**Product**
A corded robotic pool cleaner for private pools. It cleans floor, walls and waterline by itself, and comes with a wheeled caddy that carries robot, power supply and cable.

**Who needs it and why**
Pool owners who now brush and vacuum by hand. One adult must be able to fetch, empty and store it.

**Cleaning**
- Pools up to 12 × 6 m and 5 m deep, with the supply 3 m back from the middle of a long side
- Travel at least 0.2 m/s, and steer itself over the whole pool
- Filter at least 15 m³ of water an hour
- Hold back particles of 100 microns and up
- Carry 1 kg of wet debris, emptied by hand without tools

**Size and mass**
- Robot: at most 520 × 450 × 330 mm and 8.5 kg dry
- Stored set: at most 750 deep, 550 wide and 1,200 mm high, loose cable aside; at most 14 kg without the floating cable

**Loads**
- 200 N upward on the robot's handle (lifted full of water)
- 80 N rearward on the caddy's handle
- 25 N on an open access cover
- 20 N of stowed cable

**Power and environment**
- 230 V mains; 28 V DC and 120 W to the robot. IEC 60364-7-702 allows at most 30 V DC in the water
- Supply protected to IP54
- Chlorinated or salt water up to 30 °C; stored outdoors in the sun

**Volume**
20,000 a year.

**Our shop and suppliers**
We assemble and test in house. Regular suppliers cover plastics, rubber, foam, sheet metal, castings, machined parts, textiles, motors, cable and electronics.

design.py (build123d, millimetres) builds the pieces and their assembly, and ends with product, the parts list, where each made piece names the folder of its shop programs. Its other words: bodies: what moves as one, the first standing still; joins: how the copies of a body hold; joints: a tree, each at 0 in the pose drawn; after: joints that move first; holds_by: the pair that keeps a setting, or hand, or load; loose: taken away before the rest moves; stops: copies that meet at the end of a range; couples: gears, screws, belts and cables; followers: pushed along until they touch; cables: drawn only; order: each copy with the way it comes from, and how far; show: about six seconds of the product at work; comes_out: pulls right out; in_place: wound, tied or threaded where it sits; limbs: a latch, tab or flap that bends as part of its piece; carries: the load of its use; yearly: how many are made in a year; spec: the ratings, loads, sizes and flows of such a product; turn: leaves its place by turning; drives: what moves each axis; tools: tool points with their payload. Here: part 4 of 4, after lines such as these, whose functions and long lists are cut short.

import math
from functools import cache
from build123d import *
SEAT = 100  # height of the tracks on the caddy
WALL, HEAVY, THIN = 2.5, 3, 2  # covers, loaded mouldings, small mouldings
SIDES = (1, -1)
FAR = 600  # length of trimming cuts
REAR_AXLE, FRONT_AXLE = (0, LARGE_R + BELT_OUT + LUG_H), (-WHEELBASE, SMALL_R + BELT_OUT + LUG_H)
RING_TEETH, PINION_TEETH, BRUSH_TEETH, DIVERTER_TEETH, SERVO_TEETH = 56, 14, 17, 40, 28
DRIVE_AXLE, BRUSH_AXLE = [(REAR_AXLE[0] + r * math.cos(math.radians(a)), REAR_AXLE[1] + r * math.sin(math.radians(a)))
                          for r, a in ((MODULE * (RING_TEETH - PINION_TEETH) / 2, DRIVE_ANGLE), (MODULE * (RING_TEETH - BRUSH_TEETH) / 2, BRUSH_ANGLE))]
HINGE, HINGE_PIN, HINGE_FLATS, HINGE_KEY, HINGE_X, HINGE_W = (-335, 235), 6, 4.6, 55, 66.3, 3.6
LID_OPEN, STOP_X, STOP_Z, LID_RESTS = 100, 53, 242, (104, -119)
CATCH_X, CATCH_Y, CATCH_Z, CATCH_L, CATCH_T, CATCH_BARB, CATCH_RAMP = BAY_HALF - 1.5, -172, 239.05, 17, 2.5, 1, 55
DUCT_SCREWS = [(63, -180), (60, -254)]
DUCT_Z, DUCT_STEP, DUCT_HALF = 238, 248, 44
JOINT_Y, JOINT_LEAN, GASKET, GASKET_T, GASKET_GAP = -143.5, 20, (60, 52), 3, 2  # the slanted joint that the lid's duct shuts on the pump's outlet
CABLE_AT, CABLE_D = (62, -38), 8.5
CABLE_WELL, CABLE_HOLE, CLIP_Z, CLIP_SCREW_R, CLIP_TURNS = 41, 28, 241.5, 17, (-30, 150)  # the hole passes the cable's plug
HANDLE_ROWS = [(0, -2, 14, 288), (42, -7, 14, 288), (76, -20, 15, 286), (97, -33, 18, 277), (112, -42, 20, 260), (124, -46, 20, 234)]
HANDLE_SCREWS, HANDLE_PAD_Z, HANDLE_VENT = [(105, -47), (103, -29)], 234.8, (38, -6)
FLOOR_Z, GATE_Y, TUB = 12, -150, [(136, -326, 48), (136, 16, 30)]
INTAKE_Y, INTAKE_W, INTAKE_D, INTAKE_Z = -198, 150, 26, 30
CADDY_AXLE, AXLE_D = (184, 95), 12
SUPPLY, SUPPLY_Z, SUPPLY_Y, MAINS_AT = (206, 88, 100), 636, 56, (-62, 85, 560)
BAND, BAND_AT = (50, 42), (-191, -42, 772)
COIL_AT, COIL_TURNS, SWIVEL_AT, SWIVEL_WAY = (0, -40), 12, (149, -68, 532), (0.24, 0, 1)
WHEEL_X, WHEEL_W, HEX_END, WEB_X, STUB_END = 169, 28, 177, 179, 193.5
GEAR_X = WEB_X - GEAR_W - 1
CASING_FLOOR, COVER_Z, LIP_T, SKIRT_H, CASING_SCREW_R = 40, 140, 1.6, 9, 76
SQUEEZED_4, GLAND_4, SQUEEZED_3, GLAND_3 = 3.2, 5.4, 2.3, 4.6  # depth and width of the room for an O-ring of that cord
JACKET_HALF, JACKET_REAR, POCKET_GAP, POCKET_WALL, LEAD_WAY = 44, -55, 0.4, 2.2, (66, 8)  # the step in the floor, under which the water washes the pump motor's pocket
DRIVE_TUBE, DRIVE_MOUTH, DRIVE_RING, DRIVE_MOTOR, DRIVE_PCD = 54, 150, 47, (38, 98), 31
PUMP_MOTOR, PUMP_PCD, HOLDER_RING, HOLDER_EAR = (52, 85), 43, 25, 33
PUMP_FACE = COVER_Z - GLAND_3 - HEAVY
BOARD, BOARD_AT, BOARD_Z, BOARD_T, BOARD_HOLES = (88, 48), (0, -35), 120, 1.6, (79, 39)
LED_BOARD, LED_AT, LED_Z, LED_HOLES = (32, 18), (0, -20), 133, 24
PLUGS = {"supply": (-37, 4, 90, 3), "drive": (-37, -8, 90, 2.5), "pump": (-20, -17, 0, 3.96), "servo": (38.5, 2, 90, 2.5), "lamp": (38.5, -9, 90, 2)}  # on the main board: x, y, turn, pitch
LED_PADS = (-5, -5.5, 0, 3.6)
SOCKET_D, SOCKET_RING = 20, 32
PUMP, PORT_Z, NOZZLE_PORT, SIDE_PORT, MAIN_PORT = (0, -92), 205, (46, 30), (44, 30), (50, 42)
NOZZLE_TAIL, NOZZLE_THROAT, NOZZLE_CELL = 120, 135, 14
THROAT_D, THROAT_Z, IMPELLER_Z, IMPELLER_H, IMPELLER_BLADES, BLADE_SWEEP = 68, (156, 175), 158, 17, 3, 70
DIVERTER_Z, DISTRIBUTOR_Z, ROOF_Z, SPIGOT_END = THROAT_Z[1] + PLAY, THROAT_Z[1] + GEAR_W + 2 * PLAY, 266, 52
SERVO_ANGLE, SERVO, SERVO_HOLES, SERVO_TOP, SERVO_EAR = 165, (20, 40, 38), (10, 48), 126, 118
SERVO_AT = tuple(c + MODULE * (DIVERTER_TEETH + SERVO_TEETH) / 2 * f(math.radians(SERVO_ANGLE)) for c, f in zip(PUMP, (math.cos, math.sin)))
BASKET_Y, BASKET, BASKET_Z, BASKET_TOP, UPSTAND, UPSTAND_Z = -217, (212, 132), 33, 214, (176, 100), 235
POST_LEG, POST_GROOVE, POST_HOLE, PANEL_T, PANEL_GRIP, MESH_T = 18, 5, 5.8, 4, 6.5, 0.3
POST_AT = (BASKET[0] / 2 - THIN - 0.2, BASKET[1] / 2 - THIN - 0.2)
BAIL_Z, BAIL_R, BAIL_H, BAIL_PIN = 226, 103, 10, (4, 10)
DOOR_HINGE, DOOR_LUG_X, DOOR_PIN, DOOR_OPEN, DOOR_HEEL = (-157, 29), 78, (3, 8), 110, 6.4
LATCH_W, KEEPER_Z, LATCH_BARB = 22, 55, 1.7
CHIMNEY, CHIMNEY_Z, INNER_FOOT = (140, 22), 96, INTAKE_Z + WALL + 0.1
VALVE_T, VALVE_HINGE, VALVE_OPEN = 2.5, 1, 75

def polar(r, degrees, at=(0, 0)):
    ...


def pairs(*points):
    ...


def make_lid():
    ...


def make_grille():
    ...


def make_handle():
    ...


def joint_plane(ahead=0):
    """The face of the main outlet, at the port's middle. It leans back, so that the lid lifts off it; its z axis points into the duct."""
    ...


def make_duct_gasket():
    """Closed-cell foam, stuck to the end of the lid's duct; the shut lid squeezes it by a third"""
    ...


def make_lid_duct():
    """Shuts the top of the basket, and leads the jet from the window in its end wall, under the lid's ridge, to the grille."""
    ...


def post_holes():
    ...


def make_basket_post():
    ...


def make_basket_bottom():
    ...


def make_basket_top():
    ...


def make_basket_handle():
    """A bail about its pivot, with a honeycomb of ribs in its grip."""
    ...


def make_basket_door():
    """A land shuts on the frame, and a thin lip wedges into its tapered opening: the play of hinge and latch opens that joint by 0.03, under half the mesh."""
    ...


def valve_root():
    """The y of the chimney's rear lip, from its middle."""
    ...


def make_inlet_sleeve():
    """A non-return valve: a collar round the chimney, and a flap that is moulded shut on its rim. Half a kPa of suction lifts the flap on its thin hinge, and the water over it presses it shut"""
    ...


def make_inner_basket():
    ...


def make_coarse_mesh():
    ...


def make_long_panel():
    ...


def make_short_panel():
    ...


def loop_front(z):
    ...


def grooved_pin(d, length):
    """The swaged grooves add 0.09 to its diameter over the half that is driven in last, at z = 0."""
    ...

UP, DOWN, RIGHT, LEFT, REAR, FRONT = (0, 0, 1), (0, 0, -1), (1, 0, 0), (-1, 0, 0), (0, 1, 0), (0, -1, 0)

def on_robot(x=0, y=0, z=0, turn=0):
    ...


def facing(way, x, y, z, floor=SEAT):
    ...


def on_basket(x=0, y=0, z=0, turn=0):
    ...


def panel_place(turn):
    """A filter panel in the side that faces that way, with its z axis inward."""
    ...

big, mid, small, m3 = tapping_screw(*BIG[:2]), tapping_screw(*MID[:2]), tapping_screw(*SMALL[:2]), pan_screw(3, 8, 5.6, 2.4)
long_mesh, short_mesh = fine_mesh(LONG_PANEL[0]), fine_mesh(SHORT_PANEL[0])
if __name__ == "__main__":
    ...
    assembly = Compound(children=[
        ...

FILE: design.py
        on_robot() * make_handle(),  # Handle-1
        *[facing(DOWN, *at, HANDLE_PAD_Z) * big for at in pairs(*HANDLE_SCREWS)],  # Handle screw
        on_robot() * make_lid(),  # Lid-1
        on_robot() * make_grille(),  # Grille-1
        on_robot() * make_lid_duct(),  # Lid duct-1
        on_robot() * joint_plane(GASKET_GAP - GASKET_T).location * make_duct_gasket(),  # Duct gasket-1
        *[facing(DOWN, *at, DUCT_Z) * mid for at in pairs(*DUCT_SCREWS)],  # Duct screw
        on_basket() * make_basket_bottom(),  # Basket bottom-1
        *[on_basket(a * POST_AT[0], b * POST_AT[1], BASKET_Z + WALL, 90 * k) * make_basket_post() for k, (a, b) in enumerate(((1, 1), (-1, 1), (-1, -1), (1, -1)))],  # Basket post
        *[panel_place(turn) * make_long_panel() for turn in (90, 270)],  # Long panel
        *[panel_place(turn) * Pos(0, 0, PANEL_T / 2) * long_mesh for turn in (90, 270)],  # Long mesh
        *[panel_place(turn) * make_short_panel() for turn in (0, 180)],  # Short panel
        *[panel_place(turn) * Pos(0, 0, PANEL_T / 2) * short_mesh for turn in (0, 180)],  # Short mesh
        on_basket() * make_basket_top(),  # Basket top-1
        *[facing(way, x, BASKET_Y + y, z) * mid for way, z in ((DOWN, BASKET_Z), (UP, BASKET_TOP + WALL)) for x, y in post_holes()],  # Basket screw
        on_basket(0, 0, BAIL_Z) * make_basket_handle(),  # Basket handle-1
        *[facing((0, side, 0), 0, BASKET_Y + side * (UPSTAND[1] / 2 - THIN), BAIL_Z) * grooved_pin(*BAIL_PIN) for side in SIDES],  # Handle pin
        on_basket() * make_basket_door(),  # Basket door-1
        *[facing((-side, 0, 0), side * (DOOR_LUG_X + 4), *DOOR_HINGE) * grooved_pin(*DOOR_PIN) for side in SIDES],  # Door pin
        on_robot(0, INTAKE_Y) * make_inlet_sleeve(),  # Inlet sleeve-1
        on_basket() * make_inner_basket(),  # Inner basket-1
        on_basket() * make_coarse_mesh(),  # Coarse mesh-1
    ])


# The product

def made(material, finish, *names, **more):
    return {name: {"folder": name.lower().replace(" ", "_"), "material": material, "finish": finish, **more} for name in names}


def bought(what, *names, **more):
    return {name: {"bought": what, **more} for name in names}


def copies(name, count, first=1):
    return [f"{name}-{k}" for k in range(first, first + count)]


def ones(*names):
    return [f"{name}-1" for name in names]


def put(names, way=None, travel=40):
    return {"put": [names] if isinstance(names, str) else names, **({"from": way, "travel": travel} if way else {})}


def group(name, first, *steps):
    return {"group": name, "steps": [put(first), *steps]}


def at_robot(x, y, z):
    return [x, y, SEAT + z]


def hinge(name, moves, at, axis, on="robot", **more):
    return {"name": name, "type": "hinge", "on": on, "moves": moves, "at": at, "axis": axis, **more}


def tapped(d, pitch, start, end, male=False):
    return {"male": male, "d": d, "pitch": pitch, "from": start, "to": end}


def lead(d, finish, *points):
    """A lead inside the robot: (x, y, z, direction) of each point."""
    return {"d": d, "finish": finish, "through": [["robot", at_robot(*p[:3]), p[3]] for p in points]}


def pin(plug, k):
    """Where a core leaves its plug under the main board."""
    x, y, turn, pitch = PLUGS[plug]
    u, v = polar(k * pitch, turn, (x, y))
    return BOARD_AT[0] - u, BOARD_AT[1] + v, BOARD_Z - BOARD_T - 8, DOWN


def through_band(x):
    return [["caddy", [BAND_AT[0] + x, BAND_AT[1] - (BAND[1] - CABLE_D) / 2, BAND_AT[2] + z], UP] for z in (-23, 23)]


def coil():
    """Turns of the floating cable on the hanger, from the far side over the top to the near side."""
    turn = [(-174, 772, -0.6, 0), (-130, 893, -0.42, 0.55), (0, 928, 0, 0.8), (128, 893, 0.65, 0.72), (166, 755, 1, 0), (122, 615, 0.72, -0.75), (0, 562, 0, -1.15), (-118, 622, -0.72, -0.7)]
    layers = [(56, 10), (34, 12), (12, 12), (0, 2), (22, 2), (45, 1), (56, -9), (34, -9), (11, -8), (0, -15), (22, -16), (45, -16)][:COIL_TURNS]
    return [["caddy", [COIL_AT[0] + x + out * u, COIL_AT[1] + dy, z + out * v], [v, 0, -u]] for out, dy in layers for x, z, u, v in turn]


LIGHT, PALE, DARK, NAVY, BLACK, WHITE = "#c6c7c9 plastic", "#e2e1e5 plastic", "#42424c plastic", "#2c3345 plastic", "#141519 plastic", "#ecebe6 plastic"
A2 = {"material": "stainless steel 304", "finish": "stainless steel"}
NBR = {"material": "rubber NBR", "finish": "black rubber"}
GEARMOTOR, PUMP_UNIT, SERVO_UNIT = "brushed DC gear motor 24 V 20 W, 25:1, 130 rpm", "brushed DC motor 24 V 70 W, 2800 rpm", "servo 40 x 20, 5 V, 1 Nm, 270 degrees, with potentiometer"
AWAY = (0, -0.5, 1)  # the way the robot lifts off its caddy
OUTWARD = {1: RIGHT, 2: LEFT}
BASKET_LIFT = 400
CATCHES = ("right catch", "left catch")
CORES = ((0, -1, "black plastic"), (1, 1, "red plastic"))
PLUS_FIRST = ((0, -1, "red plastic"), (1, 1, "black plastic"))  # the plugs of pump and lamp have plus on pin 1

product = {
    "name": "Robotic pool cleaner with caddy",
    "yearly": 20000,
    "pieces": {
        **made("ABS", DARK, "Chassis"),
        **made("ASA", LIGHT, "Shell", "Side panel", "Grille"),
        **made("ASA", NAVY, "Lid", "Top cover", "Lid duct"),
        **made("ASA", BLACK, "Nozzle right", "Nozzle left"),
        **made("PP-GF30", BLACK, "Handle", "Casing", "Casing cover", "Drive flange", "Pump holder", "Impeller", "Impeller nozzle", "Adapter", "Cable clip"),
        **made("PP-GF30", DARK, "Side frame right", "Side frame left", "Tower", "Neck"),
        **made("PP-GF30", "#c4c3cb plastic", "Column"),
        **made("TPU", PALE, "Track"),
        **made("TPE", "#cfcbce plastic", "Front brush", "Rear brush"),
        **made("TPE", BLACK, "Sealing piece", "Inlet sleeve"),
        **made("TPE", "#444145 plastic", "Caddy tyre"),
        **made("acetal (POM)", DARK, "Large wheel", "Small wheel", "Diverter"),
        **made("acetal (POM)", WHITE, "Bush", "Wheel bush", "Hub cap", "Motor clip", "Coupling", "Pinion", "Brush gear", "Servo gear"),
        **made("PP", BLACK, "Distributor", "Bypass duct", "Long panel", "Short panel"),
        **made("PP", LIGHT, "Brush tube", "Basket bottom", "Basket top", "Basket post", "Basket door", "Basket handle", "Inner basket"),
        **made("PP", DARK, "Fork", "Loop handle", "Caddy adapter"),
        **made("PP", PALE, "Hanger", "Supply holder"),
        **made("PP", "#a9a9b4 plastic", "Caddy hub", "Axle cap"),
        **made("PC", "clear", "Light window"),
        **made("acrylic", "clear", "Light guide"),
        **made("foam", "white foam", "Float"),
        **made("foam", "black foam", "Duct gasket"),
        **made("TPE", "grey rubber", "Drain flap", "Suction strip"),
        **made("stainless steel 316", "stainless steel", "Ballast", "Diverter pin", "Caddy axle"),
        **made("stainless steel 304", "stainless steel", "Basket spring", flexible=True),
        **made("FR4", "green", "Main board", "LED board"),
        **bought("TAPPING 4.8x16", "Fork screw", "Column screw", "Loop screw", "Hanger screw", "Tray screw", "Frame screw", "Hub screw", "Wheel screw", "Foot screw", "Shell screw", "Handle screw", **A2),
        **bought("TAPPING 3.9x13", "Adapter screw", "Casing screw", "Holder screw", "Leg screw", "Cover screw", "Duct screw", "Basket screw", **A2),
        **bought("TAPPING 3.9x19", "Ballast screw", **A2),
        **bought("TAPPING 2.9x9.5", "Servo screw", "Board screw", "LED screw", "Guide screw", "Nozzle screw", **A2),
        **bought("TAPPING 2.9x13", "Clip screw", **A2),
        # The M3 screws come with a locking patch on their threads.
        **bought("ISO7045 M3x8", "Drive screw", "Impeller screw", **A2),
        **bought("ISO10642 M3x8", "Pump screw", **A2),
        **bought("ISO7045 M5x35", "Neck bolt", **A2),
        **bought("DIN1587 M5", "Cap nut", **A2),
        **bought("DIN137 M5", "Neck washer", **A2),
        **bought("bonded seal M3, 3.6 x 7.5 x 1, stainless ring with nitrile lip", "Seal washer", **A2),
        **bought("DIN6799 9", "Axle clip", **A2),
        **bought("grooved pin ISO 8741 4 x 10", "Handle pin", **A2),
        **bought("grooved pin ISO 8741 3 x 8", "Door pin", **A2),
        **bought("ORING 47x4", "Drive ring", **NBR),
        **bought("ORING 25x3", "Holder ring", **NBR),
        **bought("ORING 6x1.5", "Guide ring", **NBR),
        **bought("ORING 3x1", "Screw ring", **NBR),
        **bought("ORING 32x3", "Socket ring", **NBR),
        **bought("nitrile O-ring 164 x 4, 70 Shore, stretched to an oval", "Casing ring", **NBR),
        **bought("radial shaft seal 8 x 18 x 5", "Shaft seal", **NBR),
        **bought("radial shaft seal 6 x 16 x 5", "Pin seal", **NBR),
        **bought(GEARMOTOR, "Drive motor", finish="zinc steel", grams=480, threads=[tapped(3, 0.5, [0, side * DRIVE_PCD / 2, 0], [0, side * DRIVE_PCD / 2, -8]) for side in SIDES]),
        **bought(GEARMOTOR, "Drive shaft", material="stainless steel 316", finish="stainless steel", grams=20),
        **bought(PUMP_UNIT, "Pump motor", finish="zinc steel", grams=680, threads=[tapped(3, 0.5, [0, side * PUMP_PCD / 2, 0], [0, side * PUMP_PCD / 2, -8]) for side in SIDES]),
        **bought(PUMP_UNIT, "Pump shaft", material="stainless steel 316", finish="stainless steel", grams=25,
                 threads=[tapped(3, 0.5, *([0, 0, IMPELLER_Z + IMPELLER_H - HEAVY - PUMP_FACE - depth] for depth in (0, 8)))]),
        **bought(SERVO_UNIT, "Servo", finish=BLACK, grams=54),
        **bought(SERVO_UNIT, "Servo output", finish="brass", grams=2),
        **bought("bulkhead socket M20, 2 poles, 30 V 10 A, IP68", "Cable socket", material="PBT-GF30", finish=BLACK, grams=22,
                 threads=[tapped(SOCKET_D, 1.5, [0, 0, 0], [0, 0, -16], True), tapped(22, 1, [0, 0, 3], [0, 0, 15], True)]),
        **bought("lock nut M20 x 1.5", "Socket nut", material="PA6", finish=BLACK, grams=2, threads=[tapped(SOCKET_D, 1.5, [0, 0, 0], [0, 0, 5])]),
        **bought("cable plug with ring nut M22 x 1, 2 poles, keyed, 30 V 10 A, IP68", "Cable plug", material="PA6", finish=BLACK, grams=18, threads=[tapped(22, 1, [0, 0, 6], [0, 0, 15])]),
        **bought("cable swivel, 2 poles, 30 V 6 A", "Swivel", material="PP", finish="#2a72ac plastic", grams=45),
        **bought("hook-and-loop cable band", "Cable band", material="fabric", finish=WHITE, grams=3, flexible=True),
        **bought("moulded mains plug 230 V 16 A", "Mains plug", material="PVC", finish=BLACK, grams=40),
        **bought("power supply 230 V to 28 V DC 120 W, IP54, with fuse, stop button and timer", "Supply", material="PC-ABS V0", finish="#b9b8be plastic", inside=DARK, grams=1300),
        **bought("silica gel bag 10 g", "Desiccant", material="fabric", finish=WHITE, grams=10),
        **bought("polyester filter mesh 70 micron", "Long mesh", "Short mesh", material="fabric", finish=WHITE, grams=3),
        **bought("polyester filter mesh 250 micron, sleeve", "Coarse mesh", material="fabric", finish=WHITE, grams=8),
    },
    "bodies": {
        "caddy": ones("Tower"),
        "caddy wheel right": ones("Caddy hub", "Caddy tyre", "Axle cap"),
        "caddy wheel left": ["Caddy hub-2", "Caddy tyre-2", "Axle cap-2"],
        "swivel": ones("Swivel"),
        "mains plug": ones("Mains plug"),
        "robot": [*ones("Chassis", "Ballast", "Sealing piece", "Side frame right", "Side frame left", "Casing", "Drive flange", "Drive motor", "Drive ring", "Desiccant", "Casing ring", "Casing cover", "Pump holder", "Pump motor",
                        "Holder ring", "Servo", "Pin seal", "Main board", "LED board", "Light guide", "Guide ring", "Cable socket", "Cable plug", "Socket ring", "Socket nut", "Impeller nozzle", "Distributor", "Shell", "Float",
                        "Light window", "Nozzle right", "Nozzle left", "Top cover", "Handle"),
                  *(copy for name in ("Drain flap", "Suction strip", "Ballast screw", "Basket spring", "Hub cap", "Hub screw", "Track", "Side panel", "Seal washer", "Screw ring", "Drive screw", "Shaft seal", "Motor clip", "Pump screw",
                                      "Holder screw", "LED screw", "Guide screw", "Bypass duct", "Cover screw", "Cable clip", "Clip screw", "Nozzle screw") for copy in copies(name, 2)),
                  *copies("Frame screw", 12), *copies("Bush", 4), *copies("Foot screw", 3), *copies("Casing screw", 6), *copies("Servo screw", 4), *copies("Board screw", 4), *copies("Leg screw", 3), *copies("Shell screw", 4),
                  *copies("Handle screw", 4)],
        "pinion": ones("Drive shaft", "Pinion"),
        "right wheel": ["Large wheel-1", "Wheel bush-1"],
        "left wheel": ["Large wheel-2", "Wheel bush-2"],
        "front roller": [*ones("Brush tube", "Front brush"), *copies("Adapter", 2), *copies("Small wheel", 2), *copies("Wheel screw", 2)],
        "rear roller": ["Brush tube-2", *ones("Rear brush", "Brush gear"), *copies("Adapter", 2, 3)],
        "impeller": ones("Pump shaft", "Impeller", "Impeller screw"),
        "servo shaft": ones("Servo output", "Coupling", "Diverter pin", "Servo gear"),
        "diverter": ones("Diverter"),
        "lid": [*ones("Lid", "Grille", "Lid duct", "Duct gasket"), *copies("Duct screw", 4)],
        "basket": [*ones("Basket bottom", "Basket top", "Inner basket", "Coarse mesh"), *copies("Basket post", 4), *copies("Basket screw", 8),
                   *(copy for name in ("Long panel", "Long mesh", "Short panel", "Short mesh", "Handle pin", "Door pin") for copy in copies(name, 2))],
        "basket handle": ones("Basket handle"),
        "basket door": ones("Basket door", "Inlet sleeve"),
    },
    "joins": [
        *([a, b, "press"] for a, b in [
            *zip(copies("Caddy tyre", 2), copies("Caddy hub", 2)),
            *((spring, "Chassis-1") for spring in copies("Basket spring", 2)),
            *zip(copies("Bush", 4), ["Side frame right-1"] * 2 + ["Side frame left-1"] * 2), *zip(copies("Wheel bush", 2), copies("Large wheel", 2)),
            *zip(copies("Adapter", 4), ["Brush tube-1"] * 2 + ["Brush tube-2"] * 2), ("Front brush-1", "Brush tube-1"), ("Rear brush-1", "Brush tube-2"),
            ("Brush gear-1", "Adapter-3"), ("Pinion-1", "Drive shaft-1"), ("Shaft seal-1", "Drive flange-1"), ("Shaft seal-2", "Pump holder-1"), ("Pin seal-1", "Casing cover-1"),
            ("Coupling-1", "Servo output-1"), ("Diverter pin-1", "Coupling-1"), ("Servo gear-1", "Diverter pin-1"),
            ("Bypass duct-1", "Distributor-1"), ("Bypass duct-2", "Distributor-1"),
            ("Float-1", "Shell-1"), ("Desiccant-1", "Casing-1"), ("Casing ring-1", "Casing-1"), ("Holder ring-1", "Pump holder-1"),
            *((pin, "Basket top-1") for pin in copies("Handle pin", 2)), *((pin, "Basket bottom-1") for pin in copies("Door pin", 2))]),
        ["Sealing piece-1", "Casing-1", "snap"], ["Side panel-1", "Side frame right-1", "snap"], ["Side panel-2", "Side frame left-1", "snap"],
        *([f"Axle cap-{k}", f"Caddy hub-{k}", "snap"] for k in OUTWARD), *([soft, "Chassis-1", "snap"] for soft in copies("Drain flap", 2) + copies("Suction strip", 2)),
        *([clip, ears, "snap"] for clip in copies("Motor clip", 2) for ears in ones("Casing", "Drive flange")),
        ["Grille-1", "Lid-1", "weld"], ["Inlet sleeve-1", "Basket door-1", "weld"], ["Light window-1", "Shell-1", "glue"], ["Duct gasket-1", "Lid duct-1", "glue"], ["Coarse mesh-1", "Inner basket-1", "weld"],
        *([f"{size} panel-{k}", other, how] for size in ("Long", "Short") for k in (1, 2) for other, how in ((f"{size} mesh-{k}", "weld"), ("Basket top-1", "snap"))),
        ["Supply-1", "Supply holder-1", "rests"], ["Inner basket-1", "Basket top-1", "rests"],
    ],
    "joints": [
        *(hinge(name, name, [0, *CADDY_AXLE], RIGHT, "caddy") for name in ("caddy wheel right", "caddy wheel left")),
        # Swivel and mains plug have no bearing on the caddy: each hangs on its cable
        *(hinge(name, name, at, axis, "caddy", slack=True) for name, at, axis in (("swivel", SWIVEL_AT, SWIVEL_WAY), ("mains plug", MAINS_AT, UP))),
        # The robot only stands on the fork and is lifted off by its handle
        {"name": "off the caddy", "type": "slide", "on": "caddy", "moves": "robot", "at": at_robot(0, INTAKE_Y, 0), "axis": AWAY, "range": [0, 150], "loose": True},
        hinge("drive", "pinion", at_robot(GEAR_X, *DRIVE_AXLE), RIGHT),
        hinge("right wheel", "right wheel", at_robot(WEB_X, *REAR_AXLE), RIGHT),
        hinge("left wheel", "left wheel", at_robot(-WEB_X, *REAR_AXLE), RIGHT),
        hinge("front brush", "front roller", at_robot(0, *FRONT_AXLE), RIGHT),
        hinge("rear brush", "rear roller", at_robot(0, *BRUSH_AXLE), RIGHT),
        hinge("pump", "impeller", at_robot(*PUMP, PUMP_FACE), UP),
        hinge("diverter", "diverter", at_robot(*PUMP, DISTRIBUTOR_Z), UP, range=[-90, 90]),
        hinge("servo", "servo shaft", at_robot(*SERVO_AT, SERVO_TOP), UP),
        # Shut, the lid is held by the duct's two catches under the edge of the bay; open, it leans past upright on its stops.
        hinge("lid", "lid", at_robot(0, *HINGE), RIGHT, range=[0, LID_OPEN], holds_by=ones("Lid duct", "Shell")),
        {"name": "basket", "type": "slide", "on": "robot", "moves": "basket", "at": at_robot(0, BASKET_Y, BASKET_Z), "axis": UP, "range": [0, BASKET_LIFT], "comes_out": True, "holds_by": "hand", "after": {"lid": LID_OPEN}},
        hinge("basket handle", "basket handle", at_robot(0, BASKET_Y, BAIL_Z), FRONT, "basket", range=[0, 180], holds_by="hand", after={"lid": LID_OPEN}),
        hinge("basket door", "basket door", at_robot(0, *DOOR_HINGE), RIGHT, "basket", range=[0, DOOR_OPEN], holds_by=ones("Basket door", "Basket bottom"), after={"lid": LID_OPEN, "basket": BASKET_LIFT, "latch": 6}),
    ],
    "limbs": [{"name": "latch", "of": "Basket door-1", "box": [[-LATCH_W / 2 - 1.6, -BASKET[1] / 2 - 3, BASKET_Z], [LATCH_W / 2 + 1.6, -BASKET[1] / 2 + 2, KEEPER_Z + 10]],
               "at": at_robot(0, BASKET_Y - BASKET[1] / 2 - 2.2, BASKET_Z), "axis": RIGHT, "range": [0, 6]},
              {"name": "inlet flap", "of": "Inlet sleeve-1", "box": [[-CHIMNEY[0], -CHIMNEY[1], CHIMNEY_Z - 1], [CHIMNEY[0], valve_root() - 1.5, CHIMNEY_Z + 5]],
               "at": at_robot(0, INTAKE_Y + valve_root() - 1.5, CHIMNEY_Z + VALVE_HINGE), "axis": LEFT, "range": [0, VALVE_OPEN]},
              *({"name": name, "of": "Lid duct-1", "box": [[min(side * (CATCH_X - CATCH_T - 1), side * FAR), CATCH_Y - CATCH_L, DUCT_Z - 4], [max(side * (CATCH_X - CATCH_T - 1), side * FAR), CATCH_Y + 4, DUCT_Z + 5]],
                 "at": at_robot(side * (CATCH_X - CATCH_T / 2), CATCH_Y - CATCH_L, DUCT_Z + 1), "axis": [0, 0, side], "range": [0, 4.5]} for name, side in zip(CATCHES, SIDES))],
    "followers": [{"joint": name, "between": ones("Lid duct", "Shell"), "toward": -1} for name in CATCHES],
    "stops": [*({"joint": "lid", "at": at, "between": ones("Lid", "Shell")} for at in (0, LID_OPEN)),
              {"joint": "basket door", "at": DOOR_OPEN, "between": ones("Basket door", "Basket bottom")}],
    "couples": [
        {"follows": "right wheel", "drive": "drive", "ratio": PINION_TEETH / RING_TEETH, "between": ones("Large wheel", "Pinion")},
        {"follows": "rear brush", "drive": "right wheel", "ratio": RING_TEETH / BRUSH_TEETH, "between": ones("Brush gear", "Large wheel")},
        {"follows": "front brush", "drive": "right wheel", "between": ones("Small wheel", "Large wheel"), "belt": "Track-1"},
        {"follows": "left wheel", "drive": "front brush", "between": ["Large wheel-2", "Small wheel-2"], "belt": "Track-2"},
        {"follows": "servo", "drive": "diverter", "ratio": -DIVERTER_TEETH / SERVO_TEETH, "between": ones("Servo gear", "Diverter")},
    ],
    "drives": [
        {"joint": "drive", "by": ones("Drive motor", "Drive shaft"), "rated": 1.2, "peak": 3, "speed": 780},
        {"joint": "pump", "by": ones("Pump motor", "Pump shaft"), "rated": 0.2, "peak": 0.6, "speed": 16800},
        # The servo turns its own shaft, and the diverter through 28 and 40 teeth; its figures are given at the diverter
        {"joint": "diverter", "by": ones("Servo", "Servo output"), "rated": 0.4, "peak": 1.3, "speed": 120},
    ],
    "tools": [{"on": "Basket bottom-1", "at": at_robot(0, BASKET_Y, 100), "payload_kg": 1}],
    # Rails: 230 V mains to the supply, whose stop button cuts everything. 28 V 4.3 A from the supply through floating cable, swivel, plug and socket to J1, fuse F1 (5 A) and shunt R13;
    # 5 V 2 A from U1 for servo, LEDs and the gate driver U9; 3.3 V from U2 for the controller U3 and the gyroscope U4. Commands ride on the 28 V pair.
    # Both motors are chopped down to 24 V. Drive motor: bridge U5, J2, 1 A, limited to 2.5 A. Pump motor: Q1, driven by U9, with shunt R8 and its amplifier U8, J3, 2.9 A, limited to 8.8 A, which at standstill takes 3.5 A from the supply.
    # Running, the robot takes 2.5 + 0.9 + 0.1 = 3.5 A. U7 throttles the pump above 4.1 A, so the drive has its peak and the supply is never overloaded; U3 reads that current, and a thermistor.
    # Servo and its potentiometer: J4. LED board: J5. No brakes, no encoders. Each plug is of a series of its own, so no lead fits another's socket.
    "cables": [
        {"d": CABLE_D, "finish": "#2a72ac plastic", "through": [
            ["caddy", [-70, SUPPLY_Y + SUPPLY[1] + 30, SUPPLY_Z + 54], REAR], ["caddy", [-88, 205, 650], DOWN], ["caddy", [-62, 135, 470], [0, -0.3, -1]], ["caddy", [-62, 70, 378], [0, -1, -0.3]],
            ["caddy", [-112, 2, 378], [-1, -0.4, 0.45]], ["caddy", [-200, -20, 400], [-1, 0, 0.05]], ["caddy", [-325, -20, 398], [-1, 0, 0]], ["caddy", [-332, -20, 432], [0.9, 0, 0.7]],
            ["caddy", [-200, -20, 535], [0.7, 0, 1]], ["caddy", [-186, -24, 630], [-0.3, 0, 1]], *coil(),
            *through_band(8), ["caddy", [-128, -64, 895], [0.75, 0, 0.7]], ["caddy", [0, -66, 930], RIGHT], ["caddy", [128, -66, 895], [0.7, 0, -0.7]], ["caddy", [160, -64, 740], [-0.1, 0, -1]],
            ["caddy", [104, -64, 627], [-0.8, 0, -0.7]], ["caddy", [0, -64, 591], LEFT], ["caddy", [-110, -64, 636], [-0.75, 0, 0.7]],
            *through_band(-2), ["caddy", [-125, -66, 925], [1, 0, 0.8]], ["caddy", [45, -66, 966], RIGHT], ["caddy", [168, -73, 865], [0.3, 0, -1]], ["caddy", [176, -73, 715], [-0.05, 0, -1]],
            *(["swivel", [c + k * w for c, w in zip(SWIVEL_AT, SWIVEL_WAY)], [-w for w in SWIVEL_WAY]] for k in (62, -30)),
            ["robot", at_robot(*CABLE_AT, CLIP_Z + 38), DOWN], ["robot", at_robot(*CABLE_AT, COVER_Z + HEAVY + SQUEEZED_3 + 38), DOWN]]},
        {"d": 6, "finish": "black rubber", "through": [
            ["caddy", [-SUPPLY[0] / 2 - 16, SUPPLY_Y + SUPPLY[1] / 4, SUPPLY_Z + 44], LEFT], ["caddy", [-138, 70, 645], [0, -0.3, -1]], ["caddy", [-100, 20, 585], [0.6, -0.5, -0.6]],
            *(["caddy", [x + k, y - k, z - k], way] for k in (0, 7) for x, y, z, way in ((-60, -2, 560, [-0.3, 0, -1]), (-130, -2, 578, [-1, 0, 0.7]), (-176, 0, 618, UP), (-148, 2, 646, [1, 0, -0.2]), (-100, 2, 596, [0.8, 0, -0.8]))),
            ["caddy", [-56, 35, 590], [0, 1, 0.2]], ["mains plug", MAINS_AT, DOWN]]},
        *(lead(2, finish, pin("supply", k), (42, -31 + 4 * k, 100, RIGHT), (48, -31 + 4 * k, 110, (0.4, 0, 1)), (CABLE_AT[0], CABLE_AT[1] + 3 * side, COVER_Z + HEAVY + SQUEEZED_3 - 16, UP))
          for k, side, finish in CORES),
        # The drive's lead is 220 long and lies in a loop, so that it is plugged in with the cover lying beside the casing.
        *(lead(1.6, finish, pin("drive", k), *((x, DRIVE_AXLE[0] + 2 * side - 3, z, way) for x, z, way in ((20, 90, LEFT), (-28, 90, LEFT), (-39, 79, DOWN), (-28, 68, RIGHT), (18, 68, RIGHT))),
               (DRIVE_MOUTH - DRIVE_MOTOR[1] - 1, DRIVE_AXLE[0] + side * (DRIVE_MOTOR[0] / 2 - 6), DRIVE_AXLE[1], (1, 0.7 * side, 0.5)))
          for k, side, finish in CORES),
        *(lead(2, finish, pin("pump", k), (18 if side < 0 else 2, -61, 101, (0, -1, 0) if side < 0 else LEFT), (-side * 26, -75, 103, (-side * 0.5, -1, 0)),
               *((-side * (LEAD_WAY[0] / 2 - 3), PUMP[1], z, DOWN) for z in (DRIVE_AXLE[1], 56)), (-side * (PUMP_MOTOR[0] / 2 - 6), PUMP[1], PUMP_FACE - PUMP_MOTOR[1] - 0.5, (side, 0, 0)))
          for k, side, finish in PLUS_FIRST),
        *(lead(1.2, finish, pin("servo", k), (-52, -32 + 2 * k, 96, LEFT), (SERVO_AT[0] + 1.4 * (1 - k), SERVO_AT[1] + 0.75 * SERVO[1], 94, FRONT))
          for k, finish in enumerate(("brown plastic", "red plastic", "orange plastic"))),
        *(lead(1, finish, pin("lamp", k), (-46, -46 + 2 * k, 103, LEFT), (-51, -42 + 2 * k, 120, UP), (-35, -30 + 2 * k, 126, RIGHT), (LED_AT[0] + LED_PADS[0] + k * LED_PADS[3], LED_AT[1] + LED_PADS[1], LED_Z, UP))
          for k, _, finish in PLUS_FIRST),
    ],
    "order": [
        group("drive unit", "Drive flange-1", put(copies("Screw ring", 2), LEFT), put(ones("Drive motor", "Drive shaft"), LEFT, 60), put(copies("Seal washer", 2), RIGHT), put(copies("Drive screw", 2), RIGHT), put("Shaft seal-1", RIGHT), put("Drive ring-1", LEFT, 110)),
        group("pump unit", "Pump holder-1", put(ones("Pump motor", "Pump shaft"), DOWN, 60), put(copies("Pump screw", 2), UP), put("Shaft seal-2", UP), put("Holder ring-1", UP)),
        group("servo unit", ones("Servo", "Servo output"), put("Coupling-1", UP)),
        group("cover unit", "Casing cover-1", put(ones("Pin seal", "Guide ring", "Socket ring"), UP), put(ones("Light guide", "Cable socket"), UP), put(copies("Guide screw", 2), UP), put("Socket nut-1", DOWN),
              put("@pump unit", DOWN, 70), put(copies("Holder screw", 2), DOWN, 100), put("@servo unit", DOWN), put(copies("Servo screw", 4), DOWN, 70), put("Diverter pin-1", UP),
              put("LED board-1", DOWN, 90), put(copies("LED screw", 2), DOWN, 100), put("Main board-1", DOWN, 80), put(copies("Board screw", 4), DOWN, 90)),
        group("motor unit", "Casing-1", put("@drive unit", RIGHT, 110), put("Motor clip-1", REAR), put("Motor clip-2", FRONT), put(ones("Desiccant", "Casing ring"), UP, 110),
              put("@cover unit", UP, 100), put(copies("Casing screw", 6), UP, 60), put("Impeller-1", UP), put("Impeller screw-1", UP), put("Impeller nozzle-1", UP), put("Diverter-1", UP), put("Servo gear-1", UP, 120),
              put("Distributor-1", UP, 120), put(copies("Leg screw", 3), UP, 130), put("Cable plug-1", UP, 130)),
        *(group(f"{end} roller", f"Brush tube-{k}", put(f"{end.title()} brush-1", RIGHT, 320), put(f"Adapter-{2 * k - 1}", RIGHT), put(f"Adapter-{2 * k}", LEFT)) for k, end in ((1, "front"), (2, "rear"))),
        *(group(f"{hand} frame", f"Side frame {hand}-1", put(copies("Bush", 2, 2 * k - 1), OUTWARD[3 - k])) for k, hand in ((1, "right"), (2, "left"))),
        *(group(f"large wheel {k}", f"Large wheel-{k}", put(f"Wheel bush-{k}", OUTWARD[3 - k])) for k in OUTWARD),
        group("shell", "Shell-1", put("Float-1", DOWN, 140), put("Light window-1", REAR), put("Top cover-1", UP), put(copies("Cover screw", 2), UP, 60), put("Handle-1", UP, 60), put(copies("Handle screw", 4), DOWN, 150),
              put("Nozzle right-1", RIGHT, 60), put("Nozzle screw-1", LEFT), put("Nozzle left-1", LEFT, 60), put("Nozzle screw-2", RIGHT)),
        group("lid", "Lid-1", put("Grille-1", UP), put("Lid duct-1", DOWN, 80), put(copies("Duct screw", 4), DOWN), put("Duct gasket-1", (0, *polar(1, -JOINT_LEAN)), 20)),
        *(group(f"{size} panel {k}", f"{size} panel-{k}", put(f"{size} mesh-{k}", way)) for size, ways in (("Long", (FRONT, REAR)), ("Short", (LEFT, RIGHT))) for k, way in zip((1, 2), ways)),
        group("door", "Basket door-1", put("Inlet sleeve-1", UP)),
        group("inner basket", "Inner basket-1", put("Coarse mesh-1", UP, 200)),
        group("basket", "Basket bottom-1", put(copies("Basket post", 4), UP), put(copies("Basket screw", 4), DOWN), put("Basket top-1", UP), put(copies("Basket screw", 4, 5), UP),
              *(put(f"@{size} panel {k}", UP, 210) for size in ("Long", "Short") for k in (1, 2)), put("Basket handle-1", UP), put("Handle pin-1", FRONT), put("Handle pin-2", REAR),
              put("@door", DOWN, 100), *({"put": [f"Door pin-{k}"], "path": [[10 * way[0], 0, 0], [0, 0, -30]]} for k, way in OUTWARD.items()), put("@inner basket", UP, 200)),
        group("robot", "Chassis-1", put(copies("Drain flap", 2) + copies("Suction strip", 2), DOWN), put(["Ballast-1", *copies("Basket spring", 2)], UP, 190), put(copies("Ballast screw", 2), UP, 190),
              put("@motor unit", UP, 160), put(copies("Foot screw", 3), UP, 200), put("Sealing piece-1", UP, 190), *(put(f"Bypass duct-{k}", way, 150) for k, way in OUTWARD.items()),
              put("@left frame", LEFT), put(copies("Frame screw", 6, 7), LEFT, 60), put("@front roller", RIGHT, 380), put("@rear roller", RIGHT, 380), put("@right frame", RIGHT), put(copies("Frame screw", 6), RIGHT, 60),
              put(ones("Pinion", "Brush gear"), RIGHT),
              *(put(f"{name}{k}", way, 60) for k, way in OUTWARD.items() for name in ("@large wheel ", "Hub cap-", "Hub screw-", "Small wheel-", "Wheel screw-", "Track-", "Side panel-")),
              put("@shell", UP, 180), put(copies("Shell screw", 4), UP, 180), *({"put": [clip], "path": [[0, 0, 24], [0, 80, 0]]} for clip in copies("Cable clip", 2)), put(copies("Clip screw", 2), UP, 70),
              put("@basket", UP, 280),
              {**put("@lid", (0, *polar(1, 90 + HINGE_KEY)), 120), "turn": {"at": at_robot(0, *HINGE), "axis": RIGHT, "angle": HINGE_KEY}}),
        group("fork", "Fork-1", put("Caddy adapter-1", UP), put(copies("Adapter screw", 2), UP, 60)),
        *(group(f"caddy wheel {k}", f"Caddy hub-{k}", put(f"Caddy tyre-{k}", way, 50)) for k, way in OUTWARD.items()),
        put("Tower-1"), put("Caddy axle-1", RIGHT, 420),
        *(step for k, way in OUTWARD.items() for step in (put(f"@caddy wheel {k}", way, 50), {"put": [f"Axle clip-{k}"], "path": [[0, -9, 0], [30 * way[0], 0, 0]]}, put(f"Axle cap-{k}", way))),
        put("@fork", UP, 90), put(copies("Fork screw", 4), UP), put("Column-1", FRONT, 80), put(copies("Column screw", 2), FRONT, 80),
        put("Neck-1", REAR, 90), put(copies("Neck washer", 2), REAR, 80), put(copies("Neck bolt", 2), REAR, 80), put(copies("Cap nut", 2), FRONT), put("Loop handle-1", REAR, 60), put(copies("Loop screw", 4), REAR, 60),
        put("Hanger-1", FRONT, 80), put(copies("Hanger screw", 2), REAR, 60), put("Supply holder-1", REAR, 80), put(copies("Tray screw", 2), REAR, 170),
        {"put": ones("Supply"), "path": [[0, 0, 40], [0, 150, 0]]}, put("@robot", AWAY, 400),
        put("Swivel-1", FRONT, 100), put("Mains plug-1", REAR, 100), {"put": ones("Cable band"), "in_place": "wound"},
    ],
    "show": [
        {"move": {"off the caddy": 110}, "seconds": 1},
        {"move": {"drive": 1440, "pump": 3600}, "seconds": 2, "steady": True},
        {"move": {"drive": 2160, "pump": 5400, "diverter": 90}, "seconds": 1, "steady": True},
        {"move": {"drive": 1440, "pump": 7200, "diverter": -90}, "seconds": 1, "steady": True},
        {"move": {"off the caddy": 0, "diverter": 0}, "seconds": 1},
        {"move": {"lid": LID_OPEN}, "seconds": 0.8},
        {"move": {"basket handle": 90}, "seconds": 0.4},
        {"move": {"basket": 230}, "seconds": 1},
    ],
    "carries": [{"on": ["Hanger-1"], "newtons": 20}],
    # Loads: the robot lifted full of water, the loaded caddy tipped back, a hand on the open lid.
    "spec": {"grams": 12600, "volts": 28, "watts": 120,
             "loads": [{"on": "Handle-1", "newtons": 200, "way": UP, "at": at_robot(0, HANDLE_ROWS[0][1], HANDLE_ROWS[0][3])},
                       {"on": "Loop handle-1", "newtons": 80, "way": REAR, "at": [0, loop_front(1025), 1025]}, {"joint": "lid", "newtons": 25}],
             "flows": [{"of": "water", "bar": 0.1, "in": at_robot(70, INTAKE_Y, FLOOR_Z + 5), "out": at_robot(*mouth), "open": {"diverter": turn, "inlet flap": VALVE_OPEN}, "bore": 6}
                       for mouth, turn in (((0, -305, 256), 0), ((NOZZLE_TAIL - 10, PUMP[1], PORT_Z), 90), ((10 - NOZZLE_TAIL, PUMP[1], PORT_Z), -90))]},
}
